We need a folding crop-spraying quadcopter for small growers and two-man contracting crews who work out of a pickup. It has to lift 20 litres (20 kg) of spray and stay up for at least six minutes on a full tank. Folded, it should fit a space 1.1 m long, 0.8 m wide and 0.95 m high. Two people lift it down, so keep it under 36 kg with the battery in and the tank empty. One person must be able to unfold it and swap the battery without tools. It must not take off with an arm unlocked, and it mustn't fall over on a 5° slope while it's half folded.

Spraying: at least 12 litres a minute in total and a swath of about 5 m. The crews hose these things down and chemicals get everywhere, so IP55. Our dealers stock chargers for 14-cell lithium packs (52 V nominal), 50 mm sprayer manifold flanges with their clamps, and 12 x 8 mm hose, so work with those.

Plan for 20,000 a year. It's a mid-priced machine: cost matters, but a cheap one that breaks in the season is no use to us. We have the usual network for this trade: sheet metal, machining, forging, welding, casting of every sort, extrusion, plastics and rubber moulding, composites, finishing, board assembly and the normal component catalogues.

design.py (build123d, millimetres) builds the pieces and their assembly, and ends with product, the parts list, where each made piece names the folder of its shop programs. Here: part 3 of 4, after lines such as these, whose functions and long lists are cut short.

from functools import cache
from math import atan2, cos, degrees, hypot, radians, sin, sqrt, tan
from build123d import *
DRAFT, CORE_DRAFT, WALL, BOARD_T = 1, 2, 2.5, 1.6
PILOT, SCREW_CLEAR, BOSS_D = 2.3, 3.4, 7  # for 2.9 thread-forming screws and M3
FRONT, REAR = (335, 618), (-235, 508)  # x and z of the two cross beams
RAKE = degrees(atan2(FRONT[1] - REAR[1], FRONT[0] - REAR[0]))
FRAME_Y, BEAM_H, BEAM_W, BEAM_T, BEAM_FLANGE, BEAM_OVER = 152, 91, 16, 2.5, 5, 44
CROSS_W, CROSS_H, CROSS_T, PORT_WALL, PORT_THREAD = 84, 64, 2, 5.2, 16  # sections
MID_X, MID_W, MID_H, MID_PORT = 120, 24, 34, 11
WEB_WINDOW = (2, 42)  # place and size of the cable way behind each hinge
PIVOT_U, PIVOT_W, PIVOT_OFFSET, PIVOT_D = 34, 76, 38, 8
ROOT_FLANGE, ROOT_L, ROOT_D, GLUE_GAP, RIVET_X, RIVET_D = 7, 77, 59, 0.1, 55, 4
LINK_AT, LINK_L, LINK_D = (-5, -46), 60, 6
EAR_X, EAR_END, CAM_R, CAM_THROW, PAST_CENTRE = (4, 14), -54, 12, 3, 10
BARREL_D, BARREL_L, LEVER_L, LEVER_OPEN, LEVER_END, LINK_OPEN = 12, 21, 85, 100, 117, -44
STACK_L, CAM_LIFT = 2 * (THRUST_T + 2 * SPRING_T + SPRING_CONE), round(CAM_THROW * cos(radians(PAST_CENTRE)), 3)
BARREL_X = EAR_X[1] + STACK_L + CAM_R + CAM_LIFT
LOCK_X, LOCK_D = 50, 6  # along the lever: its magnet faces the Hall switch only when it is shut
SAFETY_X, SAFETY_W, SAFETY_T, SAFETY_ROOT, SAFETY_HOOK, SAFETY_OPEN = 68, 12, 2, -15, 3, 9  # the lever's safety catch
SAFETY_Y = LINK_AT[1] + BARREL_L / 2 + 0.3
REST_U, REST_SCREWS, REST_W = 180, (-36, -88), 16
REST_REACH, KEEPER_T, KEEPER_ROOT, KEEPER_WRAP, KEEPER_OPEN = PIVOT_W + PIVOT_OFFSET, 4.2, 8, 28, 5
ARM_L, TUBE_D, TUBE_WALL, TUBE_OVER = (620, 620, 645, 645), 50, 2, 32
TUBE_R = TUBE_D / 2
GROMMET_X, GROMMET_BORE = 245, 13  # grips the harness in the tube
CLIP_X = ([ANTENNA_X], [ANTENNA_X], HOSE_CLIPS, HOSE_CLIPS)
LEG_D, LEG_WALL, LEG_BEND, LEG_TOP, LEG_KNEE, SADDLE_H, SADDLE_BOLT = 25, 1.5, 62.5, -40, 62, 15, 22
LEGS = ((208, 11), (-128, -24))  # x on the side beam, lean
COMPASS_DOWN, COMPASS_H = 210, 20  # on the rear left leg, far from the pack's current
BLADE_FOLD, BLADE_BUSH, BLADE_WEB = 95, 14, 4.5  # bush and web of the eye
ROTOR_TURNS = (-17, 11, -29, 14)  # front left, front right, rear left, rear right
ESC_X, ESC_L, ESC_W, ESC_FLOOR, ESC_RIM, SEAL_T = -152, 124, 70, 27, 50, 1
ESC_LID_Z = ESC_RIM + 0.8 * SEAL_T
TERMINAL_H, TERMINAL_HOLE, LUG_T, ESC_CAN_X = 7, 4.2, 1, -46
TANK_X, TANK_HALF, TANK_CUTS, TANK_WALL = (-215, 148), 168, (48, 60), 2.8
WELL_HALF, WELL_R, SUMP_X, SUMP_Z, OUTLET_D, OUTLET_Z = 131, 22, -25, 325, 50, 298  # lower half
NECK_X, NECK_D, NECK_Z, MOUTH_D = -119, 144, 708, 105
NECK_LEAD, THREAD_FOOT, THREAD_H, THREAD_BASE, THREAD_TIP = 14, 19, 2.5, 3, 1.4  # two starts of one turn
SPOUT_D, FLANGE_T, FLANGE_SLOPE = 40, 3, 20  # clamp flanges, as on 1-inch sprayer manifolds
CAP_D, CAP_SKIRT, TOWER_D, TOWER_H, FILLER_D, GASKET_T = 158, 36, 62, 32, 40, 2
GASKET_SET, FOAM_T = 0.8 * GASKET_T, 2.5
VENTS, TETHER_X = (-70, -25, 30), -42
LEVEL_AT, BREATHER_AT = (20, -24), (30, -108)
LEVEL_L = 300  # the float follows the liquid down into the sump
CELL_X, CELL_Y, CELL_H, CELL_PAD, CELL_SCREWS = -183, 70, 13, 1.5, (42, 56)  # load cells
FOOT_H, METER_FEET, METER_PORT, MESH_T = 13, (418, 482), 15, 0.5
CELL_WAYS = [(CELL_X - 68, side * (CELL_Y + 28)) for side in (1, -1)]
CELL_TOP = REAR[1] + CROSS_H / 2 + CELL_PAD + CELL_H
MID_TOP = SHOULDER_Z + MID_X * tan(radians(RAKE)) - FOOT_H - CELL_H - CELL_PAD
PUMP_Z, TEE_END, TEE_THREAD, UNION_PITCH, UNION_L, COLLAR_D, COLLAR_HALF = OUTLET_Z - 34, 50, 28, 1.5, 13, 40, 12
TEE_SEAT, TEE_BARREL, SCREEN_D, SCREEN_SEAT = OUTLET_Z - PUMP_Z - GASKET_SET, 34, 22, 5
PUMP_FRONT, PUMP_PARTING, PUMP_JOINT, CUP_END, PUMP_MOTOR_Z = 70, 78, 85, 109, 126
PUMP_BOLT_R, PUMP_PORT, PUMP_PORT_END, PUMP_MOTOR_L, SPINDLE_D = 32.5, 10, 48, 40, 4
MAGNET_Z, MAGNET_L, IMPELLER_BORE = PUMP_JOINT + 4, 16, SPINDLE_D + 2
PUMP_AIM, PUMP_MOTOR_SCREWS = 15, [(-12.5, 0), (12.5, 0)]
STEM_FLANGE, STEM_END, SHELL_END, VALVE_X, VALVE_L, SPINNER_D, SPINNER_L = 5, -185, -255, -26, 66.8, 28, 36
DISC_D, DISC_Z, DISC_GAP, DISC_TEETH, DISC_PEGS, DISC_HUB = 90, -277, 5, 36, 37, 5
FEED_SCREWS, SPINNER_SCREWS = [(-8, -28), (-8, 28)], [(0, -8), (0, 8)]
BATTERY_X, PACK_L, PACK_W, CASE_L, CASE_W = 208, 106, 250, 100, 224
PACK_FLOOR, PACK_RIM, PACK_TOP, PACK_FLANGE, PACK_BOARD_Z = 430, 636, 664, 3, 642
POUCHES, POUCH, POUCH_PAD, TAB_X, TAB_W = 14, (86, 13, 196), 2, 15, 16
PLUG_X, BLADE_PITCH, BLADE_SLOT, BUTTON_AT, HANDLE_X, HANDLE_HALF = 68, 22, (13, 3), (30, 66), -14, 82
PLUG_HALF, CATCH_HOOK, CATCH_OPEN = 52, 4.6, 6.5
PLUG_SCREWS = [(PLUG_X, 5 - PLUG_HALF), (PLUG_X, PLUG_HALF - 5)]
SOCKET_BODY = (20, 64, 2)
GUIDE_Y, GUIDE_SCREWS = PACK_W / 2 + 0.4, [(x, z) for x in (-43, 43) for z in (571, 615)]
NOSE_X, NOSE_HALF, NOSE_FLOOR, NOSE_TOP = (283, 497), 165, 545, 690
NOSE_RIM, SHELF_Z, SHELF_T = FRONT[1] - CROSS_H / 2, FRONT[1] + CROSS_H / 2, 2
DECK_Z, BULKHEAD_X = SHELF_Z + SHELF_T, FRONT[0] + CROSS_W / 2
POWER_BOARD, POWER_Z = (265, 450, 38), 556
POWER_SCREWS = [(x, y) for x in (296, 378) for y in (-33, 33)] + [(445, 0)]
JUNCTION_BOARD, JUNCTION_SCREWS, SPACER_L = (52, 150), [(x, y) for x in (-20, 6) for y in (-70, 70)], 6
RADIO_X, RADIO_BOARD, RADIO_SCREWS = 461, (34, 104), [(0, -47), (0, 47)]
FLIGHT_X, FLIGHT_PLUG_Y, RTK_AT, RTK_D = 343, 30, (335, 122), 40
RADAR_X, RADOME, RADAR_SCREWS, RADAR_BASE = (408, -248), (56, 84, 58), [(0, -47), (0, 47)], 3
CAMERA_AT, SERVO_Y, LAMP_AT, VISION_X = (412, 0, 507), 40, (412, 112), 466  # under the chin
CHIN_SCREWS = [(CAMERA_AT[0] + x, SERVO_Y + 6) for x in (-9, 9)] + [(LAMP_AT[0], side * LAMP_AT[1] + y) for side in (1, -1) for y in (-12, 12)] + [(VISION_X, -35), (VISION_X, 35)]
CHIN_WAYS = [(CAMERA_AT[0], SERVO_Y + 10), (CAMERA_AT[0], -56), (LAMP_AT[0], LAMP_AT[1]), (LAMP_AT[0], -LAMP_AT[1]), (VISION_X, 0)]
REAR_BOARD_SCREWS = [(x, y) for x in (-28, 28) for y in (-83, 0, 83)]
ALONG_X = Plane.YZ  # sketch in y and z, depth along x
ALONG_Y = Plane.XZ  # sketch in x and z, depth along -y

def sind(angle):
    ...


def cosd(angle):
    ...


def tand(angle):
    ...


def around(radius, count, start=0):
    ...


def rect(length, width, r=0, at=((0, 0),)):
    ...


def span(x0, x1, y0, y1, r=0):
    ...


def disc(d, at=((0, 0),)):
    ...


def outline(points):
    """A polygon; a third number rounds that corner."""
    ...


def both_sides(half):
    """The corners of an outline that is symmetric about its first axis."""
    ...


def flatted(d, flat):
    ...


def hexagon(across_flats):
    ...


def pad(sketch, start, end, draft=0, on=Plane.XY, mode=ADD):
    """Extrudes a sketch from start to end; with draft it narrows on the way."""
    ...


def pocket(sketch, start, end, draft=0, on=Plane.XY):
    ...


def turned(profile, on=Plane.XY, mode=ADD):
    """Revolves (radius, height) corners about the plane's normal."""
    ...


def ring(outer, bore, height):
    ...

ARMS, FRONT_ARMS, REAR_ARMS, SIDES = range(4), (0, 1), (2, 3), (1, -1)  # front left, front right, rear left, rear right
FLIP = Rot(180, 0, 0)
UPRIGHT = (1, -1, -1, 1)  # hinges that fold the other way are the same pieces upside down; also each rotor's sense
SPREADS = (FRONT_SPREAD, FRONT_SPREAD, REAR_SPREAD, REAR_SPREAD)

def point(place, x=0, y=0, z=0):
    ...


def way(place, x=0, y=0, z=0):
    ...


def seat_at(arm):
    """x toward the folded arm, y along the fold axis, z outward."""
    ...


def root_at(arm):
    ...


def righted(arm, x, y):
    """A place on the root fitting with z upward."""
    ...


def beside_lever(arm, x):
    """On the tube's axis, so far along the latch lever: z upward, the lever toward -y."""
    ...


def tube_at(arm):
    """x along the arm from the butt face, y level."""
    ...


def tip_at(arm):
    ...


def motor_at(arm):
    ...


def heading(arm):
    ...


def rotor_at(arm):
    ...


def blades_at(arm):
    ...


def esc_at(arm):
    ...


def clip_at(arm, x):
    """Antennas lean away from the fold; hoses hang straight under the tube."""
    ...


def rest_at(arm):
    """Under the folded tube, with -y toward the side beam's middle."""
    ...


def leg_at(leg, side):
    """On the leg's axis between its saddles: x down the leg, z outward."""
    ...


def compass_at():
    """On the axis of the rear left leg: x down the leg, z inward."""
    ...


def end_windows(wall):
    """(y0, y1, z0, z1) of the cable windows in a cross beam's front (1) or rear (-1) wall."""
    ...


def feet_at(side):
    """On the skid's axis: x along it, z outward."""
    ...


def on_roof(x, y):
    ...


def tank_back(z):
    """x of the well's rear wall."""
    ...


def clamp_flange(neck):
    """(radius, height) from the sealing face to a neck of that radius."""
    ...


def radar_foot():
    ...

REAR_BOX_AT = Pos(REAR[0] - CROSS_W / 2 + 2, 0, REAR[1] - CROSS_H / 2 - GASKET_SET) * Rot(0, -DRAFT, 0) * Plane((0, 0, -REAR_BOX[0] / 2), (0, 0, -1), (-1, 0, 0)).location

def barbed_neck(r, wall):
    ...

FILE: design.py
def make_power_terminal():
    peg = TERMINAL_HOLE / 2 - 0.1
    return revolved([(0, BOARD_T + 0.5), (peg, BOARD_T + 0.5), (peg, 0), (3.6, 0), (3.6, -TERMINAL_H), (2, -TERMINAL_H), (2, -1), (0, -1)])


def make_compass():
    """About the leg's axis."""
    with BuildPart() as part:
        pad(span(-30, 8, -11, 11, 4), 8, COMPASS_H)
        pocket(disc(LEG_D), -40, 40, on=ALONG_X)
        pocket(disc(4.5), 0, COMPASS_H)
    return part.part


def make_load_cell():
    """From the screw at its free end; its foot lies toward -x."""
    with BuildPart() as part:
        pad(span(-CELL_SCREWS[1] - 8, 8, -6.5, 6.5), 0, -CELL_H)
        pad(span(-CELL_SCREWS[1] - 8, 7 - CELL_SCREWS[0], -6.5, 6.5), 0, -CELL_H - CELL_PAD)
        pocket(rect(20, 8, 3.9, [(-21, -CELL_H / 2)]), -7, 7, on=ALONG_Y)
        pocket(disc(5.5), 0, -CELL_H)
        pocket(disc(4.5, [(-x, 0) for x in CELL_SCREWS]), 0, -CELL_H - CELL_PAD)
    return part.part


def revolved(profile):
    with BuildPart() as part:
        turned(profile)
    return part.part


def make_filler_strainer():
    r = MOUTH_D / 2 - 0.5
    return revolved([(0, -60), (r - 10, -60), (r, 0), (r + 5, 0), (r + 5, MESH_T), (r - MESH_T, MESH_T), (r - 10 - MESH_T, MESH_T - 60), (0, MESH_T - 60)])


def make_outlet_strainer():
    return ring(SCREEN_D, SCREEN_D - 2 * MESH_T, 64)


def clamp_jaw(side):
    """Half of a hinged clamp, about the middle of the gasket: its V draws both flanges together."""
    (_, _), (rim, low), (lip, high) = clamp_flange(SPOUT_D / 2 + 1)
    low, high = low + GASKET_SET / 2, high + GASKET_SET / 2
    with BuildPart() as part:
        turned(both_sides([(rim + 0.8, low - 0.8 * tand(FLANGE_SLOPE)), (lip, high), (lip, high + 1), (rim + 2, low + 0.4)]))
        pocket(span(-OUTLET_D, OUTLET_D, *sorted((side, -side * OUTLET_D))), -high - 1, high + 1)
        pad(rect(10, 3, at=[(rim + 6, side * 2.5)]), -4, 4)
        pad(rect(6, 8, 1, [(-rim - 5.2, 0)]) + rect(4, 3, at=[(-rim - 3, side * 2.5)]), 0, side * 4)  # the hinge, its pin
        pocket(disc(4.5, [(rim + 7, 0)]), -4, 4, on=ALONG_Y)
    return part.part


def make_clamp_jaw():
    return clamp_jaw(1)


def make_flange_clamp():
    """The jaw that carries the wing screw."""
    x = OUTLET_D / 2 + 7
    with BuildPart() as part:
        add(clamp_jaw(-1))
        pad(disc(4, [(x, 0)]), -7, 4, on=ALONG_Y)
        pad(disc(7, [(x, 0)]), 4, 12, on=ALONG_Y)
        pad(rect(9, 16, 3, [(-15, 0)]), x - 0.6, x + 0.6, on=ALONG_X)
    return part.part


def make_vent_valve():
    """Lets vapour out of a warm tank; the breather lets air in."""
    return revolved([(0, 3), (5, 2.6), (8, 1), (8, 0), *barbed_neck(2.5, 3), (2.5, -6), (0, -6)])


def tank_bung(r):
    """A rubber sleeve that swells behind the hole, whatever the wall between 2 and 7 mm."""
    return [(r, 0), (r, -TANK_WALL - 0.1), (r + 0.5, -TANK_WALL - 0.6), (r + 0.5, -9), (r - 0.5, -12)]


def make_breather():
    return revolved([(0, 9), (11, 9, 3), (11, 0), *tank_bung(6), (3, -12), (3, 5), (0, 5)])


def make_level_sensor():
    return revolved([(0, 14), (18, 14, 4), (18, 0), *tank_bung(11), (4, -12), (4, 40 - LEVEL_L), (10, 40 - LEVEL_L, 3), (10, 15 - LEVEL_L, 3), (4, 15 - LEVEL_L), (4, -LEVEL_L), (0, -LEVEL_L)])


def make_flow_meter():
    """On its foot plate, z up; two inlets below and an outlet on each side."""
    low, high = METER_FEET
    step = (high - low) * tand(RAKE)
    with BuildPart() as part:
        pad(span(-26, 26, low + 9, high - 9, 5), 0, -32, on=ALONG_X)
        pad(span(-9, 9, low + 9, high + 8, 4), 0, -3, on=ALONG_X)
        pad(span(-9, 9, low - 8, low + 11, 2), step, step - 3, on=ALONG_X)
        pad(span(-9, 9, low + 8, low + 11), step - 1, -3, on=ALONG_X)
        pad(disc(9, [(-19, -METER_PORT), (-19, METER_PORT)]), low + 10, low - 6)
        pad(disc(9, [(-19, low + 20)]), -40, 40, on=ALONG_Y)
        pocket(disc(5.5, [(0, low), (0, high)]), -4, 20, on=ALONG_X)
    return part.part


def small_motor(d, length, screws):
    """A sealed motor's case, behind its face at z = 0."""
    with BuildPart() as part:
        turned([(2.55, 0), (d / 2, 0, 1), (d / 2, length - 8), (d / 2 - 0.6, length - 8), (d / 2 - 0.6, length, 2), (0, length), (0, length - 6), (2.55, length - 6)])
        pocket(disc(3, screws), 0, 7)
    return part.part


def make_atomizer_shaft():
    shoulder = DISC_Z + DISC_HUB - SHELL_END
    with BuildPart() as part:
        turned([(0, SPINNER_L - 7), (2.5, SPINNER_L - 7), (2.5, shoulder - DISC_HUB - 1.8), (2, shoulder - DISC_HUB - 1.8), (2, shoulder - DISC_HUB - 9), (0, shoulder - DISC_HUB - 9)])
        pocket(span(2, 3, -3, 3), shoulder, shoulder - DISC_HUB - 1.8)  # drives the disc
    return part.part


def make_pump_shaft():
    with BuildPart() as part:
        pad(flatted(5, 2), 0, 6.5)
        pad(disc(5), 6.5, PUMP_MOTOR_L + 3)
    return part.part


def make_drive_magnet():
    hub = PUMP_MOTOR_Z - 3.5
    with BuildPart() as part:
        turned([(14.5, MAGNET_Z), (19.5, MAGNET_Z), (19.5, CUP_END + 3), (8, CUP_END + 7), (8, hub), (0, hub), (0, CUP_END + 6.6), (5.2, CUP_END + 6.6), (5.2, CUP_END + 1), (14.5, CUP_END + 1)])
        pocket(flatted(4.98, 2), CUP_END, hub)
    return part.part


def make_spindle():
    return revolved([(0, PUMP_FRONT + 1), (1.2, PUMP_FRONT + 1), (1.5, PUMP_FRONT + 1.3), (1.5, PUMP_FRONT + 3.1), (3.5, PUMP_FRONT + 3.1), (3.5, PUMP_FRONT + 5.8), (SPINDLE_D / 2, PUMP_FRONT + 5.8), (SPINDLE_D / 2, CUP_END + 4), (0, CUP_END + 4)])


def make_impeller_bush():
    """Runs wet or dry on the spindle; its flange takes the thrust against the spindle's head."""
    nose, bore, seat = PUMP_FRONT + 6, SPINDLE_D / 2 + 0.03, IMPELLER_BORE / 2 + 0.02
    return revolved([(bore, nose), (4.5, nose), (4.5, nose + 1), (seat, nose + 1), (seat, nose + 29.5), (seat - 0.3, nose + 30), (bore, nose + 30)])


def make_spray_valve():
    with BuildPart() as part:
        turned([(5.7, 0), (11, 0), (11, VALVE_L, 2), (4.5, VALVE_L), (4.5, VALVE_L + 15), (3, VALVE_L + 15), (3, 10.3), (4.6, 10.3), (4.6, 2.1), (5.7, 2.1)])
    return part.part


def make_pouch_cell():
    with BuildPart() as part:
        pad(rect(*POUCH[:2], 2), PACK_FLOOR + WALL, PACK_FLOOR + WALL + POUCH[2])
        pad(rect(TAB_W, 0.6, at=[(-TAB_X, 0), (TAB_X, 0)]), PACK_RIM - 20, PACK_BOARD_Z + 3)
    return part.part


def contact_blades(grow=0):
    return rect(12 + grow, 2.5 + grow, at=[(0, -BLADE_PITCH), (0, BLADE_PITCH)]) + rect(5 + grow, 12 + grow)


def make_battery_socket():
    with BuildPart() as part:
        pad(rect(*SOCKET_BODY), POWER_Z + BOARD_T, NOSE_RIM)
        pad(span(-16, 16.8, -46, 46, 4), NOSE_RIM, NOSE_RIM + 2)
        pad(contact_blades(), NOSE_RIM, NOSE_RIM + 19)
        pad(contact_blades(), NOSE_RIM + 19, NOSE_RIM + 22, 15)
    return part.part


def make_battery_plug():
    """Its flange shuts the lid's nose, and takes the mating force off the board. Behind the funnels its sprung contacts float 1.5 mm each way."""
    with BuildPart() as part:
        pad(rect(22, 66, 3), NOSE_RIM + 3, PACK_BOARD_Z)
        pad(outline(both_sides([(PACK_L / 2 + 0.2 - PLUG_X, PLUG_HALF), (14.5, PLUG_HALF, 6)])), PACK_RIM - PACK_FLANGE, PACK_RIM)
        pocket(disc(SCREW_CLEAR, [(0, y) for _, y in PLUG_SCREWS]), PACK_RIM - PACK_FLANGE, PACK_RIM)
        pocket(contact_blades(0.1), NOSE_RIM, NOSE_RIM + 24)
        pocket(contact_blades(4), NOSE_RIM + 3, NOSE_RIM + 6.5, 30)
    return part.part


def make_radar():
    with BuildPart() as part:
        pad(radar_foot(), 0, RADAR_BASE)
        pad(rect(30, 66, 3), RADAR_BASE, RADOME[2] - 4)
        pocket(disc(SCREW_CLEAR, RADAR_SCREWS), 0, RADAR_BASE)
    return part.part


def make_rtk_antenna():
    return revolved([(0, 56), (RTK_D / 2 - 1, 56, 6), (RTK_D / 2, 20), (9, 16), (9, 0), (5, 0), (5, -10), (0, -10)])


def make_antenna_nut():
    with BuildPart() as part:
        pad(hexagon(14), 0, 3)
        pocket(disc(10), 0, 3)
    return part.part


def make_tilt_servo():
    """Hangs from z = 0; its output looks along -y."""
    with BuildPart() as part:
        pad(span(-13, 13, -16, 16, 2), 0, -50)
        pocket(disc(6.1, [(0, CAMERA_AT[2] - NOSE_FLOOR)]), 16, 4, on=ALONG_Y)
        pocket(disc(3, [(-9, 6), (9, 6)]), 0, -7)
    return part.part


def make_servo_horn():
    with BuildPart() as part:
        turned([(0, 20), (9.5, 20), (9.5, 23.8), (3, 23.8), (3, 35), (0, 35)])
        pocket(disc(3, around(6, 2)), 20, 24)
    return part.part


def make_pilot_camera():
    with BuildPart() as part:
        pad(rect(29.9, 29.9, 4), -14, 15)
        turned([(0, 14), (9, 14), (9, 26), (7.5, 26), (7, 24.5), (0, 25.5)], ALONG_X)
    return part.part


def make_lamp():
    with BuildPart() as part:
        pad(rect(30, 36, 5), 0, -28)
        turned([(0, 14), (12, 14), (12, 20), (10, 20), (0, 22)], Plane((0, 0, -14), z_dir=(1, 0, 0)))
        pocket(disc(3, [(0, -12), (0, 12)]), 0, -7)
    return part.part


def make_vision_module():
    """One stereo pair looks ahead, the other down."""
    with BuildPart() as part:
        pad(rect(24, 116, 6), 0, -20)
        pad(disc(13, [(-45, -10), (45, -10)]), 0, 15, on=ALONG_X)
        pad(disc(13, [(0, -28), (0, 28)]), -20, -22)
        pocket(disc(3, [(0, -35), (0, 35)]), 0, -7)
    return part.part


# ---------------------------------------------------------------- where the units lie
HOME = Location()
PACK_AT = Pos(BATTERY_X, 0, 0)
CAP_AT = Pos(NECK_X, 0, NECK_Z + GASKET_SET)
TEE_AT = Pos(SUMP_X, 0, PUMP_Z)
TEE_FLANGES = [TEE_AT * turn * Pos(0, 0, TEE_SEAT + GASKET_SET / 2) for turn in (HOME, FLIP)]
METER_AT = Pos(tank_back(METER_FEET[1]) - FOOT_H, 0, 0)
CELLS_AT = [Pos(CELL_X, side * CELL_Y, CELL_TOP) for side in SIDES] + [Pos(MID_X, 0, MID_TOP + CELL_H + CELL_PAD) * Rot(0, 0, -90)]
TANK_FEET_AT = [Pos(cell.position) for cell in CELLS_AT] + [Pos(tank_back(z) - FOOT_H, 0, z) * Rot(0, 90, 0) for z in METER_FEET]
PUMPS_AT = [Plane((SUMP_X, 0, PUMP_Z), (-cosd(PUMP_AIM), 0, sind(PUMP_AIM)), (0, side, 0)).location for side in SIDES]
FLIGHT_AT = Pos(FLIGHT_X, 0, DECK_Z + ESC_LID_Z - ESC_RIM) * Rot(0, 0, 90)
JUNCTION_AT = Plane((BULKHEAD_X + SPACER_L, 0, FRONT[1]), (0, 0, 1), (1, 0, 0)).location
RADIO_AT = Pos(RADIO_X, 0, DECK_Z + SPACER_L)
RADARS_AT = [Pos(RADAR_X[0], 0, DECK_Z), Pos(RADAR_X[1], 0, REAR[1] + CROSS_H / 2)]
RTKS_AT = [Pos(RTK_AT[0], side * RTK_AT[1], DECK_Z) for side in SIDES]
TILT_AT = Plane(CAMERA_AT, (1, 0, 0), (0, 1, 0)).location
SEATS, ROOTS, TUBES, TIPS, MOTORS, ROTORS, ESCS, RESTS = ([place(arm) for arm in ARMS] for place in (seat_at, root_at, tube_at, tip_at, motor_at, rotor_at, esc_at, rest_at))
LIDS = [esc * Pos(0, 0, ESC_LID_Z) for esc in ESCS] + [FLIGHT_AT]
PIVOTS = [righted(arm, 0, PIVOT_OFFSET) for arm in ARMS]
LINKS = [righted(arm, *LINK_AT) for arm in ARMS]
LEVERS = [righted(arm, BARREL_X, LINK_AT[1]) for arm in ARMS]
CATCHES = [beside_lever(arm, SAFETY_X) for arm in ARMS]
LOCKS = [beside_lever(arm, LOCK_X) * ALONG_Y.location for arm in ARMS]
STACK_ENDS = [righted(arm, EAR_X[1] + x, LINK_AT[1]) * Rot(0, turn, 0) for arm in ARMS for x, turn in ((0, 90), (STACK_L, -90))]
BLADES = [place for arm in ARMS for place in blades_at(arm)]
LANCES = [TIPS[arm] for arm in REAR_ARMS]
LEGS_AT = [leg_at(leg, side) for side in SIDES for leg in LEGS]
FEET_AT = [place for side in SIDES for place in feet_at(side)]
GROMMETS = [tube * Pos(GROMMET_X, 0, 0) * Rot(0, -90, 0) for tube in TUBES] + [seat * Pos(WEB_WINDOW[0], 0, -BEAM_T) * Rot(0, 0, 90) for seat in SEATS]
WINDOWS_AT = [[Plane((x + wall * (CROSS_W + GASKET_T) / 2, 0, z + end_windows(wall)[0][2]), (0, side, 0), (side, 0, 0)).offset(-GASKET_T / 2).location for (x, z), wall in ((FRONT, -1), (REAR, 1))] for side in SIDES]
TWINS_AT = [Pos(*at, REAR[1] + CROSS_H / 2) for at in CELL_WAYS] + [Pos(*CHIN_WAYS[1], NOSE_FLOOR) * FLIP]  # the spare hole under the chin drains and vents the nose
CLIPS = [clip_at(arm, x) * ALONG_X.location for arm in ARMS for x in CLIP_X[arm]]

def copies(piece, places, z=0, at=((0, 0),), turn=HOME):
    """The piece at each point, at height z, in each place."""
    return [piece.moved(place * Pos(x, y, z) * turn) for place in places for x, y in at]


def names(piece, count, group=0):
    """The names of a piece's copies in the group-th set of so many."""
    return [f"{piece}-{group * count + k + 1}" for k in range(count)]


def nth(piece, k):
    return f"{piece}-{k + 1}"


def put(what, place=HOME, x=0, y=0, z=0):
    """A step of the order: the copies come from x, y, z, as seen in that place."""
    step = {"put": [what] if isinstance(what, str) else what}
    return {**step, "from": way(place, x, y, z), "travel": round(hypot(x, y, z))} if x or y or z else step


def group(name, *steps):
    return {"group": name, "steps": list(steps)}


def thread(d, pitch, start, end, male=False):
    return {"male": male, "d": d, "pitch": pitch, "from": list(start), "to": list(end)}


def tapped_m3(places, start, end):
    return [thread(3, 0.5, (x, y, start), (x, y, end)) for x, y in places]


def hinge(name, on, moves, place, axis=(0, 0, 1), **more):
    return {"name": name, "type": "hinge", "on": on, "moves": moves, "at": point(place), "axis": way(place, *axis), **more}


# ---------------------------------------------------------------- the product's lists
ARM_NAMES, SIDE_NAMES = ("front left", "front right", "rear left", "rear right"), ("left", "right")


def seat_name(arm):
    return nth("Front seat" if arm in FRONT_ARMS else "Rear seat", arm % 2)


def tube_name(arm):
    return f"{ARM_NAMES[arm].capitalize()} tube-1"


def blade_names(arm):
    return names("Blade CCW" if UPRIGHT[arm] > 0 else "Blade CW", 2, arm // 2)


def clip_names(arm):
    return [nth("Arm clip", arm)] if arm in FRONT_ARMS else names("Arm clip", 2, arm - 1)


def mount_names(arm, kind):
    return names(f"{'Front' if arm in FRONT_ARMS else 'Rear'} mount {kind}", 4, arm % 2)


def tank_foot_names():
    """In the order of their places: on the three load cells, then under the flow meter."""
    return [*names("Tank foot", 2), "Front tank foot-1", *names("Tank foot", 2, 1)]


def sets(k, counts):
    return [name for piece, count in counts.items() for name in names(piece, count, k)]


def pieces():
    made = {
        ("aluminium 6063-T6", "#222428 paint"): ["Left beam", "Right beam", "Front beam", "Rear beam", "Middle beam"],
        ("aluminium 6061-T6", "#1c1e21 paint"): ["Left hoop", "Right hoop"],
        ("aluminium 6061-T6", "#343946 paint"): ["Clamp plate"],
        ("aluminium 6061-T6", "aluminium"): ["Bearing spacer", "Leg plate", "Leg liner", "Heat bridge"],
        ("aluminium 5052-H32", "aluminium"): ["Avionics shelf"],
        ("aluminium A356", "#2a2c31 paint"): ["Front seat", "Rear seat", "Root fitting"],
        ("aluminium A380", "#33363d paint"): ["Latch lever", "Controller lid", "Stator hub"],
        ("aluminium A380", "#dfe2e6 paint"): ["Bell"],
        ("aluminium A380", "#8d8ca0 paint"): ["Battery lid"],
        ("stainless steel 303", "stainless steel"): ["Motor shaft"],
        ("stainless steel 304", "stainless steel"): ["Barrel nut", "Shaft retainer"],
        ("PA6-GF30", "black plastic"): ["Arm rest", "Leg saddle", "Motor saddle", "Controller strap", "Lance stem", "Atomizer shell", "Battery guide", "Latching guide", "Battery handle", "Camera cradle"],
        ("PA6-GF30 V0", "black plastic"): ["Controller tray"],
        ("PPS-GF40", "#454b54 plastic"): ["Blade CCW", "Blade CW"],
        ("PA6", "black plastic"): ["Arm clip", "Lever catch", "Tube cap"],
        ("PP-GF30", "black plastic"): ["Outlet tee", "Drain cap", "Union collar", "Pump casing", "Pump cup", "Impeller", "Pump sleeve", "Feed piece"],
        ("acetal (POM)", "black plastic"): ["Lower disc", "Upper disc", "Blade washer"],
        ("HDPE", "white plastic"): ["Tank", "Tank foot", "Front tank foot"],
        ("PP", "#c3c9d4 plastic"): ["Tank cap"],
        ("TPE", "#f08a52 plastic"): ["Filler plug"],
        ("TPU", "black rubber"): ["Foot"],
        ("PC", "clear"): ["Status lens"],
        ("ASA", "#c9cfdc plastic"): ["Nose cover"],
        ("ASA", "#39414f plastic"): ["Radome", "Rear box", "Rear shield"],
        ("PC-ABS V0", "#9aa1ae plastic"): ["Nose tray"],
        ("PC-ABS V0", "#2b2e3a plastic"): ["Battery case"],
        ("rubber EPDM", "black rubber"): ["Controller seal", "Battery seal", "Left window seal", "Right window seal", "Lead grommet", "Harness grommet", "Twin grommet", "Box grommet"],
        ("rubber FKM", "black rubber"): ["Outlet gasket", "Union gasket"],
        ("foam", "black rubber"): ["Cap gasket", "Rim seal", "Deck seal", "Corner seal", "Drop seal", "Shield seal"],  # closed-cell
        ("foam", "grey foam"): ["Pouch pad"],
        ("FR4", "green"): ["Controller board", "Flight board", "Junction board", "Radio board", "Power board", "Spray board", "Battery board"],
    }
    standard = {
        "ISO7380 M6x16": ["Beam screw"], "ISO7380 M6x12": ["Retainer screw"], "ISO7380 M4x6": ["Terminal screw"], "ISO7380 M3x6": ["Board screw", "Cradle screw"], "ISO7380 M3x8": ["Atomizer screw", "Pump motor screw", "Chin screw"],
        "ISO7380 M3x10": ["Battery screw"], "ISO4762 M6x20": ["Seat screw"], "ISO4762 M6x75": ["Front mount screw"], "ISO4762 M6x80": ["Rear mount screw"], "ISO4762 M4x12": ["Rest screw"], "ISO4762 M4x40": ["Foot screw", "Compass screw"],
        "ISO4762 M5x45": ["Leg screw"], "ISO4762 M5x25": ["Clamp screw"], "ISO4762 M5x20": ["Tank screw"], "ISO4762 M5x10": ["Meter screw"],
        "ISO10511 M4": ["Rest nut", "Foot nut", "Compass nut", "Disc nut"], "ISO10511 M5": ["Leg nut"], "ISO10511 M8": ["Pivot nut", "Blade nut"],
        "ISO7089 M8": ["Pivot washer"], "MAGNET 6x3": ["Lock magnet"], "INSERT M5x8": ["Foot insert"], "ORING 42.5x2": ["Pump O-ring"],
        "ORING 9x1.5": ["Valve O-ring"], "BEARING 6002": ["Bearing outer ring", "Bearing inner ring"],  # ordered as 6002-2RS/C3: the fits take up a normal clearance
        "TAPPING 2.9x9.5": ["Battery board screw", "Power board screw", "Cover screw", "Spray board screw"], "TAPPING 2.9x16": ["Pump screw"],
        "TAPPING 2.9x13": ["Strap screw", "Lid screw", "Shell screw", "Feed screw", "Spacer screw", "Radar screw", "Shield screw"],
        "TAPPING 4.2x13": ["Tray screw", "Box screw", "Handle screw"], "TAPPING 4.2x16": ["Guide screw"], "TAPPING 4.2x22": ["Cell screw"],
    }
    atomizer, pump, servo = "sealed brushless motor 28 x 36 with driver, 52 V 160 W", "sealed brushless motor 42 x 40 with driver, 52 V 120 W", "waterproof servo 12 V 0.3 N m"
    rotor_motor = "frameless outrunner motor 100 x 28, 36 slots, 42 poles, 59 rpm/V, 52 V 4600 W peak, resin-coated"
    disc_end, stainless = DISC_Z - SHELL_END, {"material": "stainless steel 304", "finish": "stainless steel"}
    units = {  # name, finish, material, grams, threads
        **{tube_name(arm)[:-2]: (f"carbon fibre tube 50 x 2 x {ARM_L[arm] + TUBE_OVER - ROOT_FLANGE}, {ARM_NAMES[arm]}", "#2c2f33 plastic", "carbon fibre", 305) for arm in ARMS},
        "Pivot bolt": ("fitted bolt 8 f7 x 90, M8, stainless A4-80", "stainless steel", "stainless steel 316", 41, [thread(8, 1.25, (0, 0, -76), (0, 0, -90), True)]),
        "Pivot bush": ("flanged polymer plain bearing 8 x 10 x 15", "dark grey plastic", "PA6-GF30", 1),
        "Latch pin": ("coiled spring pin ISO 8748 6 x 22, stainless", "stainless steel", "stainless steel 304", 3.5),
        "Latch washer": ("hardened washer DIN 6340 6.4 x 17 x 3, zinc flake coated", "zinc steel", "alloy steel 42CrMo4", 4.5),
        "Disc spring": ("disc spring 18 x 6.2 x 0.8, free height 1.5, stainless 1.4310", "stainless steel", "stainless spring steel 301", 1.4),
        "Wave spring": ("bearing preload wave spring washer 31.4 x 26.5, free height 3.5", "stainless steel", "stainless spring steel 301", 0.8),
        "Swing bolt": ("eye bolt DIN 444 M6 x 60, stainless", "stainless steel", "stainless steel 316", 17, [thread(6, 1, (10, 0, 0), (LINK_L, 0, 0), True)]),
        "Blade bolt": ("low-head shoulder screw 10 x 16, M8, stainless", "stainless steel", "stainless steel 316", 21, [thread(8, 1.25, (0, 0, -16), (0, 0, -29), True)]),
        "Blade bush": ("bronze plain bush 10 x 14 x 6", "bronze", "phosphor bronze", 4),
        "Clamp spacer": ("round spacer 9 x 5.5 x 9", "black paint", "aluminium 6061-T6", 1),
        "Front mount sleeve": ("compression limiter 9 x 6.4 x 63.8", "aluminium", "aluminium 7075-T6", 5.6),
        "Rear mount sleeve": ("compression limiter 9 x 6.4 x 68.8", "aluminium", "aluminium 7075-T6", 6),
        "Mount washer": ("plain washer 6.4 x 14 x 1.6, stainless", "stainless steel", "stainless steel 304", 1.5),
        "Board spacer": ("nylon spacer 6 x 3.2 x 6", "white plastic", "PA6", 0.2),
        "Root rivet": ("blind rivet 4 x 10, grip 4.5 to 6.5, stainless", "stainless steel", "stainless steel 304", 1),
        "Hoop plug": ("ribbed end plug for tube 25 x 1.5", "black plastic", "LDPE", 3),
        "Thermal pad": ("soft self-adhesive thermal pad 12 x 35 x 1.5, 6 W/mK", "#8a8f96 plastic", "rubber", 2),
        "Bridge pad": ("soft self-adhesive thermal pad 20 x 24 x 1.25, 6 W/mK", "#8a8f96 plastic", "rubber", 2),
        "Power terminal": ("solder-in screw terminal M4, tinned brass, 85 A", "tin", "brass C360", 2.4, [thread(4, 0.7, (0, 0, -TERMINAL_H), (0, 0, -1))]),
        "Inertial unit": ("inertial sensor module 3.3 V on a gel-damped mass", "black paint", "aluminium 6061-T6", 28),
        "Compass": ("potted CAN compass module 12 V 0.3 W, for 25 mm tube", "black plastic", "PBT-GF30", 20),
        "Lock sensor": ("potted Hall switch 3.3 V with lead", "black plastic", "PBT-GF30", 4),
        "Stator": (rotor_motor, "copper", "electrical steel M270-35A", 730),
        "Magnet ring": (rotor_motor, "nickel", "steel DC01", 285),
        "Link antenna": ("right-angle dipole antenna 2.4/5.8 GHz", "black plastic", "ABS", 14),
        "RTK antenna": ("multiband GNSS helix antenna, M10 stud with sealing ring", "#39414f plastic", "ASA", 40, [thread(10, 1, (0, 0, 0), (0, 0, -10), True)]),
        "Antenna nut": ("panel nut M10 x 1", "stainless steel", "stainless steel 304", 2, [thread(10, 1, (0, 0, 0), (0, 0, 3))]),
        "Radar": ("phased-array radar module 24 GHz with base gasket, 12 V 8 W", "#33363d paint", "aluminium A380", 190),
        "Vision module": ("dual stereo camera module 12 V 5 W", "black plastic", "ABS", 85, tapped_m3([(0, -35), (0, 35)], 0, -7)),
        "Pilot camera": ("sealed FPV camera 12 V 2 W", "black plastic", "ABS", 35),
        "Lamp": ("sealed LED spotlight 12 V 6 W", "black paint", "aluminium 6061-T6", 50, tapped_m3([(0, -12), (0, 12)], 0, -7)),
        "Tilt servo": (servo, "black plastic", "PA6-GF30", 48, tapped_m3([(-9, 6), (9, 6)], 0, -7)),
        "Servo horn": (servo, "aluminium", "aluminium 6061-T6", 4, tapped_m3(around(6, 2), 20, 23.8)),
        "Atomizer motor": (atomizer, "aluminium", "aluminium 6061-T6", 100, tapped_m3(SPINNER_SCREWS, 0, 7)),
        "Atomizer shaft": (atomizer, "stainless steel", "stainless steel 316", 9, [thread(4, 0.7, (0, 0, disc_end - 1.8), (0, 0, disc_end - 9), True)]),
        "Spray valve": ("in-line solenoid valve 52 V 5 W, normally shut, Kv 0.7, for 12 x 8 hose", "black plastic", "PP", 85),
        "Pump motor": (pump, "black paint", "aluminium 6061-T6", 200, tapped_m3(PUMP_MOTOR_SCREWS, 0, 7)),
        "Pump shaft": (pump, "stainless steel", "stainless steel 316", 7),
        "Drive magnet": ("outer magnet rotor of a coupling, steel cup 39 x 29, 0.3 N m", "nickel", "steel DC01", 105),
        "Impeller magnet": ("four-pole NdFeB ring magnet 22 x 10 x 16 with a flat, encapsulated", "black plastic", "neodymium magnet", 33),
        "Spindle": ("alumina pump spindle 4 x 40 with head", "white plastic", "ceramic", 2),
        "Impeller bush": ("flanged plain bush 4 x 6 x 30, carbon-filled PTFE", "black plastic", "PTFE", 1),
        "Flow meter": ("two-channel electromagnetic flow meter 12 V, 0.3 to 12 L/min", "black plastic", "PP", 190),
        "Level sensor": (f"float level sensor {LEVEL_L} mm in a rubber bung, for walls of 2 to 7 mm", "#33363d plastic", "PP", 45),
        "Breather": ("breather valve in a 12 mm rubber bung, for walls of 2 to 7 mm", "#5a5f66 plastic", "PP", 4),
        "Vent valve": ("umbrella valve 16 mm", "#8a8f96 plastic", "silicone", 0.5),
        "Filler strainer": ("stainless mesh basket strainer 104 mm", "stainless steel", "stainless steel 316", 34),
        "Outlet strainer": ("line strainer screen 22 x 64, 50 mesh", "stainless steel", "stainless steel 316", 7),
        **dict.fromkeys(("Flange clamp", "Clamp jaw"), ("hinged clamp with wing screw for 50 mm manifold flanges", "stainless steel", "stainless steel 304", 18)),
        "Load cell": ("bending-beam load cell 40 kg, sealed", "aluminium", "aluminium 7075-T6", 32),
        "Pouch cell": ("lithium pouch cell 3.73 V 15.5 Ah 25 C", "aluminium", "aluminium 1050-H14", 395),
        "Battery plug": ("blade battery connector 200 A, pack half with floating contacts", "black plastic", "PA6-GF30 V0", 95),
        "Battery socket": ("blade battery connector 200 A, aircraft half", "black plastic", "PA6-GF30 V0", 80),
        "Power button": ("sealed push button 16 mm, momentary", "#33363d plastic", "PA6", 6),
    }
    listed = {name: {"folder": name.lower().replace(" ", "_"), "material": material, "finish": finish} for (material, finish), kinds in made.items() for name in kinds}
    listed |= {name: {"bought": size, **(stainless if size.startswith(("ISO", "TAPPING")) else {})} for size, kinds in standard.items() for name in kinds}
    listed |= {name: dict(zip(("bought", "finish", "material", "grams", "threads"), facts)) for name, facts in units.items()}
    inlet = TEE_END + GASKET_SET
    cut_threads = {  # cut after moulding
        "Outlet tee": [thread(TEE_THREAD, UNION_PITCH, (0, side * TEE_END, 0), (0, side * (TEE_END - UNION_L), 0), True) for side in SIDES],
        "Union collar": [thread(TEE_THREAD, UNION_PITCH, (0, 0, side * COLLAR_HALF), (0, 0, side * 2)) for side in SIDES],  # left-handed on the tee's side
        "Pump casing": [thread(TEE_THREAD, UNION_PITCH, (0, 0, inlet), (0, 0, inlet + UNION_L), True)],
    }
    for name, threads in cut_threads.items():
        listed[name]["threads"] = threads
    listed["Root rivet"]["set"] = True
    return listed


def bodies():
    found = {"frame": ["Left beam-1"]}
    for arm, name in enumerate(ARM_NAMES):
        found[f"{name} arm"] = [tube_name(arm), *clip_names(arm), *mount_names(arm, "sleeve"), *mount_names(arm, "screw"), *sets(arm, {
            "Root fitting": 1, "Pivot bush": 2, "Lock sensor": 1, "Lever catch": 1, "Root rivet": 2, "Harness grommet": 1, "Tube cap": 1, "Motor saddle": 2, "Mount washer": 4,
            "Stator hub": 1, "Stator": 1, "Bearing outer ring": 2, "Wave spring": 1, "Controller tray": 1, "Controller strap": 1, "Strap screw": 4, "Lead grommet": 1, "Controller seal": 1,
            "Controller lid": 1, "Lid screw": 4, "Thermal pad": 2, "Controller board": 1, "Board screw": 6, "Power terminal": 5, "Terminal screw": 5, "Status lens": 1})]
        found[f"{name} arm"] += sets(arm % 2, {"Link antenna": 1} if arm in FRONT_ARMS else {
            "Lance stem": 1, "Atomizer shell": 1, "Shell screw": 2, "Feed piece": 1, "Feed screw": 2, "Spray valve": 1, "Valve O-ring": 1, "Atomizer motor": 1, "Atomizer screw": 2})
        found[f"{name} link"] = sets(arm, {"Swing bolt": 1, "Barrel nut": 1})
        found[f"{name} stack"] = sets(arm, {"Latch washer": 2, "Disc spring": 4})
        found[f"{name} cam"] = sets(arm, {"Latch lever": 1, "Lock magnet": 1})
        found[f"{name} hub"] = sets(arm, {"Bell": 1, "Magnet ring": 1, "Motor shaft": 1, "Bearing inner ring": 2, "Bearing spacer": 1, "Shaft retainer": 1, "Retainer screw": 1, "Clamp plate": 2,
                                          "Clamp spacer": 4, "Clamp screw": 4, "Blade washer": 4, "Blade bolt": 2, "Blade nut": 2})
        found |= {f"{name} blade {k + 1}": [copy, nth("Blade bush", 2 * arm + k)] for k, copy in enumerate(blade_names(arm))}
    for k, name in enumerate(SIDE_NAMES):
        found[f"{name} discs"] = sets(k, {"Atomizer shaft": 1, "Lower disc": 1, "Upper disc": 1, "Disc nut": 1})
        found[f"{name} impeller"] = sets(k, {"Pump shaft": 1, "Drive magnet": 1, "Impeller": 1, "Impeller bush": 1, "Impeller magnet": 1})
    found["camera"] = sets(0, {"Servo horn": 1, "Camera cradle": 1, "Cradle screw": 2, "Pilot camera": 1})
    found["cap"] = sets(0, {"Tank cap": 1, "Cap gasket": 1, "Filler plug": 1, "Vent valve": len(VENTS)})
    found["battery"] = sets(0, {"Battery case": 1, "Pouch cell": POUCHES, "Pouch pad": POUCHES - 1, "Battery board": 1, "Battery board screw": 2, "Battery plug": 1, "Battery lid": 1,
                                "Battery screw": 6, "Battery handle": 1, "Handle screw": 2, "Power button": 1, "Battery seal": 1, "Heat bridge": 1, "Bridge pad": 2})
    return found


def joins():
    found = []
    for arm in ARMS:
        root, tube, hub, shaft = nth("Root fitting", arm), tube_name(arm), nth("Stator hub", arm), nth("Motor shaft", arm)
        found += [[tube, root, "glue"], [nth("Lock magnet", arm), nth("Latch lever", arm), "glue"], [nth("Lock sensor", arm), tube, "glue"], [nth("Lever catch", arm), tube, "snap"],
                  [nth("Tube cap", arm), tube, "glue"], [nth("Harness grommet", arm), tube, "press"], [nth("Controller strap", arm), tube, "clamp"], [nth("Stator", arm), hub, "glue"],
                  [nth("Magnet ring", arm), nth("Bell", arm), "glue"], [shaft, nth("Bell", arm), "press"], [nth("Latch pin", arm), seat_name(arm), "press"]]
        found += [[copy, root, "press"] for copy in names("Pivot bush", 2, arm)] + [[copy, root, "stake"] for copy in names("Root rivet", 2, arm)]
        found += [[copy, nth("Controller lid", arm), "glue"] for copy in names("Thermal pad", 2, arm)] + [[copy, nth("Controller board", arm), "solder"] for copy in names("Power terminal", 5, arm)]
        found += [[copy, tube, "clamp"] for copy in names("Motor saddle", 2, arm)] + [[copy, tube, "snap"] for copy in clip_names(arm)]
        found += [[nth("Bearing outer ring", 2 * arm), hub, "press"]] + [[copy, shaft, "press"] for copy in names("Bearing inner ring", 2, arm)]
        found += [[bush, copy, "press"] for bush, copy in zip(names("Blade bush", 2, arm), blade_names(arm))]
    for k, name in enumerate(SIDE_NAMES):
        found += [[copy, f"{name.capitalize()} hoop-1", "press"] for copy in names("Hoop plug", 2, k)]
        found += [[nth(a, k), nth(b, k), how] for a, b, how in (
            ("Link antenna", "Arm clip", "glue"), ("Upper disc", "Lower disc", "weld"), ("Spindle", "Pump cup", "press"),
            ("Impeller", "Impeller magnet", "overmould"), ("Impeller bush", "Impeller", "press"), ("Drive magnet", "Pump shaft", "press"),
            ("Impeller magnet", "Drive magnet", "magnet"))]
    for k, name in enumerate(SIDE_NAMES):
        found += [[copy, f"{name.capitalize()} hoop-1", "glue"] for copy in names("Leg liner", 2, k)] + [[copy, f"{name.capitalize()} beam-1", "press"] for copy in names("Harness grommet", 4, 1)[k::2]]
        found += [[copy, beam, "glue"] for copy, beam in zip(names(f"{name.capitalize()} window seal", 2), ("Front beam-1", "Rear beam-1"))]
        found += [[nth("Corner seal", k), "Front beam-1", "glue"], [nth("Drop seal", k), "Rear box-1", "glue"], [nth("Twin grommet", k), "Rear beam-1", "press"]]
    found += [["Deck seal-1", "Avionics shelf-1", "glue"], ["Shield seal-1", "Rear shield-1", "glue"], ["Twin grommet-3", "Nose tray-1", "press"]]
    for k, foot in enumerate(tank_foot_names()):
        found += [[foot, "Tank-1", "weld"], [foot, nth("Foot insert", k), "overmould"]]
    found += [[nth("Status lens", k), nth("Controller lid", k), "glue"] for k in range(len(LIDS))] + [["Inertial unit-1", "Flight board-1", "solder"]]
    found += [[cell, "Battery case-1", "glue"] for cell in names("Pouch cell", POUCHES)] + [[cell, "Battery board-1", "solder"] for cell in names("Pouch cell", POUCHES)]
    found += [[nth("Pouch pad", k), nth("Pouch cell", k), "glue"] for k in range(POUCHES - 1)] + [[copy, "Heat bridge-1", "glue"] for copy in names("Bridge pad", 2)]
    return found + [*[[nth(jaw, k), copy, "clamp"] for jaw in ("Flange clamp", "Clamp jaw") for k, other in enumerate(("Tank-1", "Drain cap-1")) for copy in (other, "Outlet tee-1")],
                    ["Cap gasket-1", "Tank cap-1", "press"], ["Filler strainer-1", "Tank-1", "rests"], ["Level sensor-1", "Tank-1", "snap"], ["Breather-1", "Tank-1", "snap"],
                    ["Filler plug-1", "Tank cap-1", "snap"], *[[vent, "Tank cap-1", "snap"] for vent in names("Vent valve", len(VENTS))],
                    ["Battery plug-1", "Battery board-1", "solder"], ["Battery socket-1", "Power board-1", "solder"], ["Power button-1", "Battery lid-1", "snap"], ["Pilot camera-1", "Camera cradle-1", "glue"]]


def stowed_blades(arm, turns=0):
    """The hub stands across the arm, and both blades lie back along it."""
    name = ARM_NAMES[arm]
    return {f"{name} rotor": 360 * turns + UPRIGHT[arm] * (heading(arm) + 90 - ROTOR_TURNS[arm]) % 360}, {f"{name} blade fold {k + 1}": side * 90 for k, side in enumerate(SIDES)}


def joints():
    found = []
    for arm, name in enumerate(ARM_NAMES):
        released, (squared, folded) = {f"{name} safety": SAFETY_OPEN}, stowed_blades(arm)
        raised = {**released, f"{name} lever": LEVER_OPEN}
        opened = {**raised, f"{name} stack lift": CAM_LIFT}
        free = {**squared, **folded, **opened, f"{name} latch": LINK_OPEN, f"{name} keeper": KEEPER_OPEN}  # the tube itself pushes the keeper aside
        found += [hinge(f"{name} fold", "frame", f"{name} arm", ROOTS[arm] * Pos(0, PIVOT_OFFSET, 0), range=[0, 180 - SPREADS[arm]], after=free,
                        holds_by=[nth("Latch washer", 2 * arm), nth("Root fitting", arm)]),
                  hinge(f"{name} latch", "frame", f"{name} link", ROOTS[arm] * Pos(LINK_AT), range=[LINK_OPEN, 0], after=opened, holds_by="hand"),
                  hinge(f"{name} lever", f"{name} link", f"{name} cam", LEVERS[arm], (0, -1, 0), range=[0, LEVER_END], after=released, holds_by=[nth("Latch washer", 2 * arm + 1), nth("Latch lever", arm)]),
                  {**hinge(f"{name} stack lift", f"{name} link", f"{name} stack", STACK_ENDS[2 * arm]), "type": "slide", "range": [0, CAM_LIFT], "after": raised, "holds_by": "hand"},
                  hinge(f"{name} rotor", f"{name} arm", f"{name} hub", MOTORS[arm], (0, 0, UPRIGHT[arm]))]
        found += [hinge(f"{name} blade fold {k + 1}", f"{name} hub", f"{name} blade {k + 1}", BLADES[2 * arm + k], range=[-BLADE_FOLD, BLADE_FOLD],
                        holds_by=[nth("Blade washer", 4 * arm + 2 * k), copy]) for k, copy in enumerate(blade_names(arm))]
    for k, name in enumerate(SIDE_NAMES):
        found += [hinge(f"{name} atomizer", f"rear {name} arm", f"{name} discs", LANCES[k] * Pos(0, 0, SHELL_END)),
                  hinge(f"{name} pump", "frame", f"{name} impeller", PUMPS_AT[k] * Pos(0, 0, PUMP_MOTOR_Z), (0, 0, -1))]
    return found + [hinge("camera tilt", "frame", "camera", TILT_AT, range=[0, 90]),
                    {**hinge("cap", "frame", "cap", CAP_AT), "type": "screw", "pitch": NECK_LEAD, "range": [0, 360], "comes_out": True},
                    {**hinge("battery", "frame", "battery", PACK_AT * Pos(0, 0, PACK_RIM)), "type": "slide", "range": [0, 260], "comes_out": True,
                     "holds_by": "hand", "after": {"battery catch": CATCH_OPEN}}]


def limbs():
    found = [{"name": "battery catch", "of": "Latching guide-1", "box": [[-15, GUIDE_Y - 6, PACK_RIM - 12], [15, GUIDE_Y + 5, PACK_TOP + 20]],
              "at": [BATTERY_X, GUIDE_Y + WALL / 2, PACK_RIM - 12], "axis": [-1, 0, 0], "range": [0, CATCH_OPEN]}]
    for arm, name in enumerate(ARM_NAMES):
        found += [{"name": f"{name} keeper", "of": nth("Arm rest", arm), "box": [[-REST_W, KEEPER_ROOT, REST_REACH - TUBE_D], [REST_W, TUBE_D, REST_REACH + TUBE_R]],
                   "at": point(RESTS[arm], 0, KEEPER_ROOT, REST_REACH - TUBE_R - 1), "axis": way(RESTS[arm], x=-1), "range": [0, KEEPER_OPEN]},
                  {"name": f"{name} safety", "of": nth("Lever catch", arm), "box": [[-SAFETY_W, LINK_AT[1], SAFETY_ROOT + 1], [SAFETY_W, SAFETY_Y + 2 * SAFETY_T, TUBE_R]],
                   "at": point(CATCHES[arm], 0, SAFETY_Y + SAFETY_T / 2, SAFETY_ROOT + 1), "axis": way(CATCHES[arm], x=-1), "range": [0, SAFETY_OPEN]}]
    return found


def stops():
    found = [{"joint": "battery", "at": 0, "between": ["Battery case-1", "Battery guide-1"]}]
    for arm, name in enumerate(ARM_NAMES):
        found += [{"joint": f"{name} fold", "at": 0, "between": [nth("Root fitting", arm), seat_name(arm)]},
                  {"joint": f"{name} fold", "at": 180 - SPREADS[arm], "between": [tube_name(arm), nth("Arm rest", arm)]},
                  {"joint": f"{name} latch", "at": 0, "between": [nth("Swing bolt", arm), nth("Root fitting", arm)]},
                  {"joint": f"{name} stack lift", "at": 0, "between": [nth("Latch washer", 2 * arm), nth("Root fitting", arm)]},
                  {"joint": f"{name} stack lift", "at": CAM_LIFT, "between": [nth("Latch washer", 2 * arm + 1), nth("Latch lever", arm)]},
                  {"joint": f"{name} lever", "at": 0, "between": [nth("Latch lever", arm), nth("Swing bolt", arm)]}]
    return found


def on_each_arm(joint, value):
    return {f"{name} {joint}": value for name in ARM_NAMES}


def show():
    spin = on_each_arm("rotor", 1440) | {f"{name} {unit}": 4320 for name in SIDE_NAMES for unit in ("atomizer", "pump")}
    square, blades = ({joint: angle for arm in ARMS for joint, angle in stowed_blades(arm, 4)[k].items()} for k in range(2))
    return [{"move": spin | {"camera tilt": 90}, "seconds": 3, "steady": True},
            {"move": square | on_each_arm("safety", SAFETY_OPEN) | {"camera tilt": 0}, "seconds": 0.6},
            {"move": on_each_arm("lever", LEVER_OPEN), "seconds": 0.5},
            {"move": on_each_arm("stack lift", CAM_LIFT) | on_each_arm("safety", 0), "seconds": 0.2},
            {"move": blades | on_each_arm("latch", LINK_OPEN) | on_each_arm("keeper", KEEPER_OPEN), "seconds": 0.9},
            {"move": {f"{name} fold": 180 - SPREADS[arm] for arm, name in enumerate(ARM_NAMES)}, "seconds": 1.6},
            {"move": on_each_arm("keeper", 0), "seconds": 0.2}]


def flows():
    """From the strainer through each pump, and from each valve onto its disc; hoses and the flow meter lie between."""
    ways = [(point(pump, z=TEE_BARREL / 2), point(pump, PUMP_PORT_END - 1, PUMP_PORT, PUMP_PARTING)) for pump in PUMPS_AT]
    ways += [(point(lance, VALVE_X, 0, SHELL_END + VALVE_L + 14), point(lance, VALVE_X, 0, DISC_Z + 4)) for lance in LANCES]
    return [{"of": "water", "bar": 1.5, "in": inlet, "out": outlet, "bore": 4} for inlet, outlet in ways]


def frame_steps():
    steps = [group(f"{name} beam", put(f"{name.capitalize()} beam-1"), put(names("Harness grommet", 4, 1)[k::2], y=-SIDES[k] * 20)) for k, name in enumerate(SIDE_NAMES)]
    steps += [put("@left beam"), put(["Front beam-1", "Rear beam-1", "Middle beam-1"], y=-40), put("@right beam", y=-40)]
    for arm in ARMS:
        steps += [put(seat_name(arm), SEATS[arm], z=30), put(names("Seat screw", 4, arm), SEATS[arm], z=110),
                  put(nth("Arm rest", arm), RESTS[arm], z=20), {"put": names("Rest screw", 2, arm), "path": [[14 * v for v in way(RESTS[arm], z=1)], [20 * v for v in way(SEATS[arm], x=1)], [150 * v for v in way(RESTS[arm], z=1)]]}, put(names("Rest nut", 2, arm), RESTS[arm], z=-25)]
    for k, side in enumerate(SIDES):
        saddles = names("Leg saddle", 4, k)
        steps += [group(f"{SIDE_NAMES[k]} hoop", put(f"{SIDE_NAMES[k].capitalize()} hoop-1"), *[put(nth("Leg liner", j), LEGS_AT[j], x=-100) for j in (2 * k, 2 * k + 1)]),
                  put(names("Beam screw", 2, k), y=side * 25), put(saddles[::2], y=side * 20), put(f"@{SIDE_NAMES[k]} hoop", y=side * 30), put(saddles[1::2], y=side * 20),
                  put(names("Leg screw", 4, k), y=side * 50), put(names("Leg plate", 2, k), y=-side * 25), put(names("Leg nut", 4, k), y=-side * 25), *[put(nth("Hoop plug", j), LEGS_AT[j], x=-20) for j in (2 * k, 2 * k + 1)],
                  put(names("Foot", 2, k), z=-30), *[put(nth(piece, j), FEET_AT[j], z=z) for piece, z in (("Foot screw", 50), ("Foot nut", -20)) for j in (2 * k, 2 * k + 1)]]
    return steps + [put("Compass-1", compass_at(), z=20), put("Compass screw-1", compass_at(), z=50), put("Compass nut-1", compass_at(), z=-20),
                    put(names("Load cell", 3), z=30), put(names("Cell screw", 6), z=30),
                    put(names("Twin grommet", 2), z=10), *[put([nth("Left window seal", k), nth("Right window seal", k)], x=x) for k, x in enumerate((-8, 8))],
                    group("rear box", put("Rear box-1"), put(names("Drop seal", 2), z=10), put("Box grommet-1", REAR_BOX_AT, z=25)),
                    put("@rear box", z=-20), put(names("Box screw", 2), z=-20), put("Spray board-1", REAR_BOX_AT, z=50), put(names("Spray board screw", len(REAR_BOARD_SCREWS)), REAR_BOX_AT, z=60)]


def lid_steps(k):
    """The board gets its soldered parts, and is screwed into the lid; the lid is wired and shut."""
    lid = LIDS[k]
    if k in ARMS:
        board = [put(nth("Controller board", k)), put(names("Power terminal", 5, k), lid, z=-10)]
        pads, lugs = [put(names("Thermal pad", 2, k), lid, z=-20)], [put(names("Terminal screw", 5, k), lid, z=-20)]
    else:
        board, pads, lugs = [put("Flight board-1"), put("Inertial unit-1", z=10)], [], []
    return [group(f"board {k + 1}", *board),
            group(f"lid {k + 1}", put(nth("Controller lid", k)), put(nth("Status lens", k), lid, z=20), *pads, put(f"@board {k + 1}", lid, z=-20), put(names("Board screw", 6, k), lid, z=-20), *lugs),
            put(nth("Controller seal", k), lid, z=20), put(f"@lid {k + 1}", lid, z=30), put(names("Lid screw", 4, k), lid, z=30)]


def nose_steps():
    return [group("camera", put(["Tilt servo-1", "Servo horn-1"]), put("Camera cradle-1", y=-20), put(names("Cradle screw", 2), y=-40), put("Pilot camera-1", y=-40)),
            group("tray", put("Nose tray-1"), put("Twin grommet-3", z=-10), put("@camera", z=-20), put(["Vision module-1", *names("Lamp", 2)], z=-20), put(names("Chin screw", len(CHIN_SCREWS)), z=50),
                  put("Power board-1", z=40), put(names("Power board screw", len(POWER_SCREWS)), z=40), put("Rim seal-1", z=10), put("Battery socket-1", z=40)),
            put("@tray", z=-50), put(names("Tray screw", 4), z=-20),
            put(names("Board spacer", 4), x=20), put("Junction board-1", x=20), put(names("Spacer screw", 4), x=20),
            put(names("Corner seal", 2), x=15), put("Avionics shelf-1", z=30), put("Deck seal-1", z=10), put(names("RTK antenna", 2), z=30), put(names("Antenna nut", 2), z=-10),
            put(names("Board spacer", 2, 2), z=20), put("Radio board-1", z=20), put(names("Spacer screw", 2, 2), z=20),
            *lid_steps(4),
            put(names("Radar", 2), z=30), put(names("Radome", 2), z=60), put(names("Radar screw", 4), z=30)]


def lance_steps(k):
    tip = LANCES[k]
    return [group(f"atomizer {k + 1}", put(nth("Feed piece", k)), put([nth("Atomizer motor", k), nth("Atomizer shaft", k)], tip, z=45),
                  put(names("Atomizer screw", 2, k), tip, z=-40), put(nth("Valve O-ring", k), tip, z=20), put(nth("Spray valve", k), tip, z=45)),
            put(f"@atomizer {k + 1}", tip, z=-100), put(names("Feed screw", 2, k), tip, z=-30),
            put(nth("Upper disc", k), tip, z=-30), put(nth("Lower disc", k), tip, z=-30), put(nth("Disc nut", k), tip, z=-20)]


def arm_steps(arm):
    """Motor and arm are built on the bench, and the arm is hung on its bolt. Its harness is drawn in from the frame, lugs first; controller and atomizer follow."""
    name, tip, root, pivot, k = ARM_NAMES[arm], TIPS[arm], ROOTS[arm], PIVOTS[arm], arm % 2

    def one(piece):
        return nth(piece, arm)

    def two(piece):
        return names(piece, 2, arm)

    def four(piece):
        return names(piece, 4, arm)

    lower, upper = zip(two("Bearing outer ring"), two("Bearing inner ring"))
    stack = [two("Latch washer")[0], *[four("Disc spring")[j] for j in (0, 1, 3, 2)], two("Latch washer")[1]]
    steps = [group(f"{name} bell", put(one("Bell")), put(one("Magnet ring"), tip, z=-40), put(one("Motor shaft"), tip, z=60)),
             group(f"{name} motor", put(one("Stator hub")), put(list(lower), tip, z=-25), put(one("Bearing spacer"), tip, z=40), put(one("Wave spring"), tip, z=25), put(list(upper), tip, z=25),
                   put(one("Stator"), tip, z=40), put(f"@{name} bell", tip, z=50), put(one("Shaft retainer"), tip, z=-20), put(one("Retainer screw"), tip, z=-25)),
             group(f"{name} latch", put(one("Latch lever")), put(one("Barrel nut"), root, y=30), put(one("Lock magnet"), root, y=15)),
             put(one("Swing bolt"), root, x=30), put(one("Latch pin"), LINKS[arm], z=45)]
    rear = arm in REAR_ARMS
    steps.append(group(
        f"{name} arm", put(tube_name(arm)), put(one("Harness grommet"), tip, x=-250), put(one("Root fitting"), root, x=-80),  # the grommet goes in on a mandrel with a depth collar
        put(two("Root rivet")[0], root, z=20), put(two("Root rivet")[1], root, z=-20), put(two("Pivot bush")[0], pivot, z=25), put(two("Pivot bush")[1], pivot, z=-25),
        put(one("Lock sensor"), LOCKS[arm], z=15), put(one("Lever catch"), CATCHES[arm], y=-50),
        put(one("Controller tray"), tip, z=40), put(one("Controller strap"), tip, z=-40), put(four("Strap screw"), tip, z=-40), put(one("Lead grommet"), tip, z=20),
        put(two("Motor saddle")[0], tip, z=40), put(f"@{name} motor", tip, z=30), put(two("Motor saddle")[1], tip, z=-40), put(mount_names(arm, "sleeve"), tip, z=-75),
        *[put(nth("Lance stem", k), tip, z=-20)] * rear, put(four("Mount washer"), tip, z=-20), put(mount_names(arm, "screw"), tip, z=-90),
        *[put(nth("Atomizer shell", k), tip, z=-20), put(names("Shell screw", 2, k), tip, z=-90)] * rear))
    return steps + [put(f"@{name} arm", root, x=40), put(clip_names(arm), clip_at(arm, 0), z=-50), *([] if rear else [put(one("Link antenna"), tip, x=30)]),
                    put(two("Pivot washer")[0], pivot, z=15), put(one("Pivot bolt"), pivot, z=100), put(two("Pivot washer")[1], pivot, z=-25),
                    put(one("Pivot nut"), pivot, z=-25), *[put(copy, root, x=45) for copy in stack], {"put": [f"@{name} latch"], "path": [[33 * v for v in way(root, x=1)], [60 * v for v in way(root, y=-1)]]},
                    *lid_steps(arm), *(lance_steps(k) if rear else []), put(one("Tube cap"), tip, x=20)]


def pump_steps(k):
    pump = PUMPS_AT[k]

    def one(piece):
        return nth(piece, k)

    return [group(f"pump drive {k + 1}", put(one("Pump sleeve")), put([one("Pump motor"), one("Pump shaft")], pump, z=20), put(names("Pump motor screw", 2, k), pump, z=-50), put(one("Drive magnet"), pump, z=-40)),
            group(f"impeller {k + 1}", put(one("Impeller magnet")), put(one("Impeller"), pump, z=-30),  # done in the mould
                  put(one("Impeller bush"), pump, z=-35)),
            group(f"wet end {k + 1}", put(one("Pump cup")), put(one("Pump O-ring"), pump, z=-10), put(f"@impeller {k + 1}", pump, z=-30), put(one("Spindle"), pump, z=-45)),
            group(f"pump {k + 1}", put(one("Pump casing")), put(f"@wet end {k + 1}", pump, z=20), put(f"@pump drive {k + 1}", pump, z=35), put(names("Pump screw", 4, k), pump, z=25)),
            put(one("Union collar"), pump, z=20), put(one("Union gasket"), pump, z=20), put(f"@pump {k + 1}", pump, z=20)]  # the collar starts on both threads at once


def tank_steps():
    feet, inserts = tank_foot_names(), names("Foot insert", 5)
    moulded = [group(f"foot {k + 1}", put(insert), put(foot, place, z=15)) for k, (insert, foot, place) in enumerate(zip(inserts, feet, TANK_FEET_AT))]  # done in the mould
    clamps = [[put(nth("Clamp jaw", k), place, y=30), put(nth("Flange clamp", k), place, y=-35)] for k, place in enumerate(TEE_FLANGES)]  # the jaws swing shut
    return [*moulded,
            group("tank", put("Tank-1"), *[put(f"@foot {k + 1}", place, z=-20) for k, place in enumerate(TANK_FEET_AT)], put("Flow meter-1", x=-20), put(names("Meter screw", 2), x=-20),
                  put("Level sensor-1", on_roof(*LEVEL_AT), z=LEVEL_L + 10), put("Breather-1", on_roof(*BREATHER_AT), z=20)),
            put("@tank", z=380), put(names("Tank screw", 3), z=-70), put("Outlet gasket-1", z=-10), put("Outlet tee-1", z=-30), *clamps[0], *pump_steps(0), *pump_steps(1),
            put("Outlet strainer-1", z=-70), put("Outlet gasket-2", z=-10), put("Drain cap-1", z=-20), *clamps[1], put("Filler strainer-1", z=70),
            group("cap", put("Tank cap-1"), put("Cap gasket-1", z=-45), put(names("Vent valve", len(VENTS)), z=15), put("Filler plug-1", z=15)), {**put("@cap", z=3 * NECK_LEAD), "lead": NECK_LEAD, "at": point(CAP_AT)}]


def propeller_steps(arm):
    name, rotor, (lower, upper), washers = ARM_NAMES[arm], ROTORS[arm], names("Clamp plate", 2, arm), names("Blade washer", 4, arm)
    blades = [group(f"{name} blade {k + 1}", put(copy), put(nth("Blade bush", 2 * arm + k), rotor, z=20)) for k, copy in enumerate(blade_names(arm))]
    return [*blades,
            group(f"{name} propeller", put(lower), put(names("Blade bolt", 2, arm), rotor, z=-40), put(washers[::2], rotor, z=35), *[put(f"@{bushed['group']}", rotor, z=35) for bushed in blades],
                  put(washers[1::2], rotor, z=30), put(names("Clamp spacer", 4, arm), rotor, z=20), put(upper, rotor, z=25), put(names("Blade nut", 2, arm), rotor, z=20)),
            put(f"@{name} propeller", rotor, z=20), put(names("Clamp screw", 4, arm), rotor, z=40)]


def battery_steps():
    stack = [put(nth(piece, k + (piece == "Pouch cell")), y=20) for k in range(POUCHES - 1) for piece in ("Pouch pad", "Pouch cell")]
    guides = [step for k, side in enumerate(SIDES) for step in (put(("Latching guide-1", "Battery guide-1")[k], y=-side * 30), put(names("Guide screw", 4, k), y=side * 25))]
    return [*guides, group("cells", put("Pouch cell-1"), *stack),
            group("battery lid", put("Battery lid-1"), put("Battery handle-1", z=20), put(names("Handle screw", 2), z=-40), put("Power button-1", z=25)),
            group("battery", put("Battery case-1"), put("@cells", z=220), put("Battery board-1", z=20), put(names("Battery board screw", 2), z=20), put("Battery plug-1", z=-20),
                  put("Bridge pad-1", z=20), put("Heat bridge-1", z=20), put("Bridge pad-2", z=20), put("Battery seal-1", z=40), put("@battery lid", z=30), put(names("Battery screw", 6), z=-20)),
            put("@battery", z=280)]


def order():
    return [*frame_steps(), *nose_steps(), *[step for arm in ARMS for step in arm_steps(arm)], *tank_steps(),
            put("Nose cover-1", z=130), put(names("Cover screw", 4), z=50),
            group("shield", put("Rear shield-1"), put("Shield seal-1", REAR_BOX_AT, z=-10)), put("@shield", REAR_BOX_AT, z=20), put(names("Shield screw", 4), REAR_BOX_AT, z=20),
            *[step for arm in ARMS for step in propeller_steps(arm)], *battery_steps()]
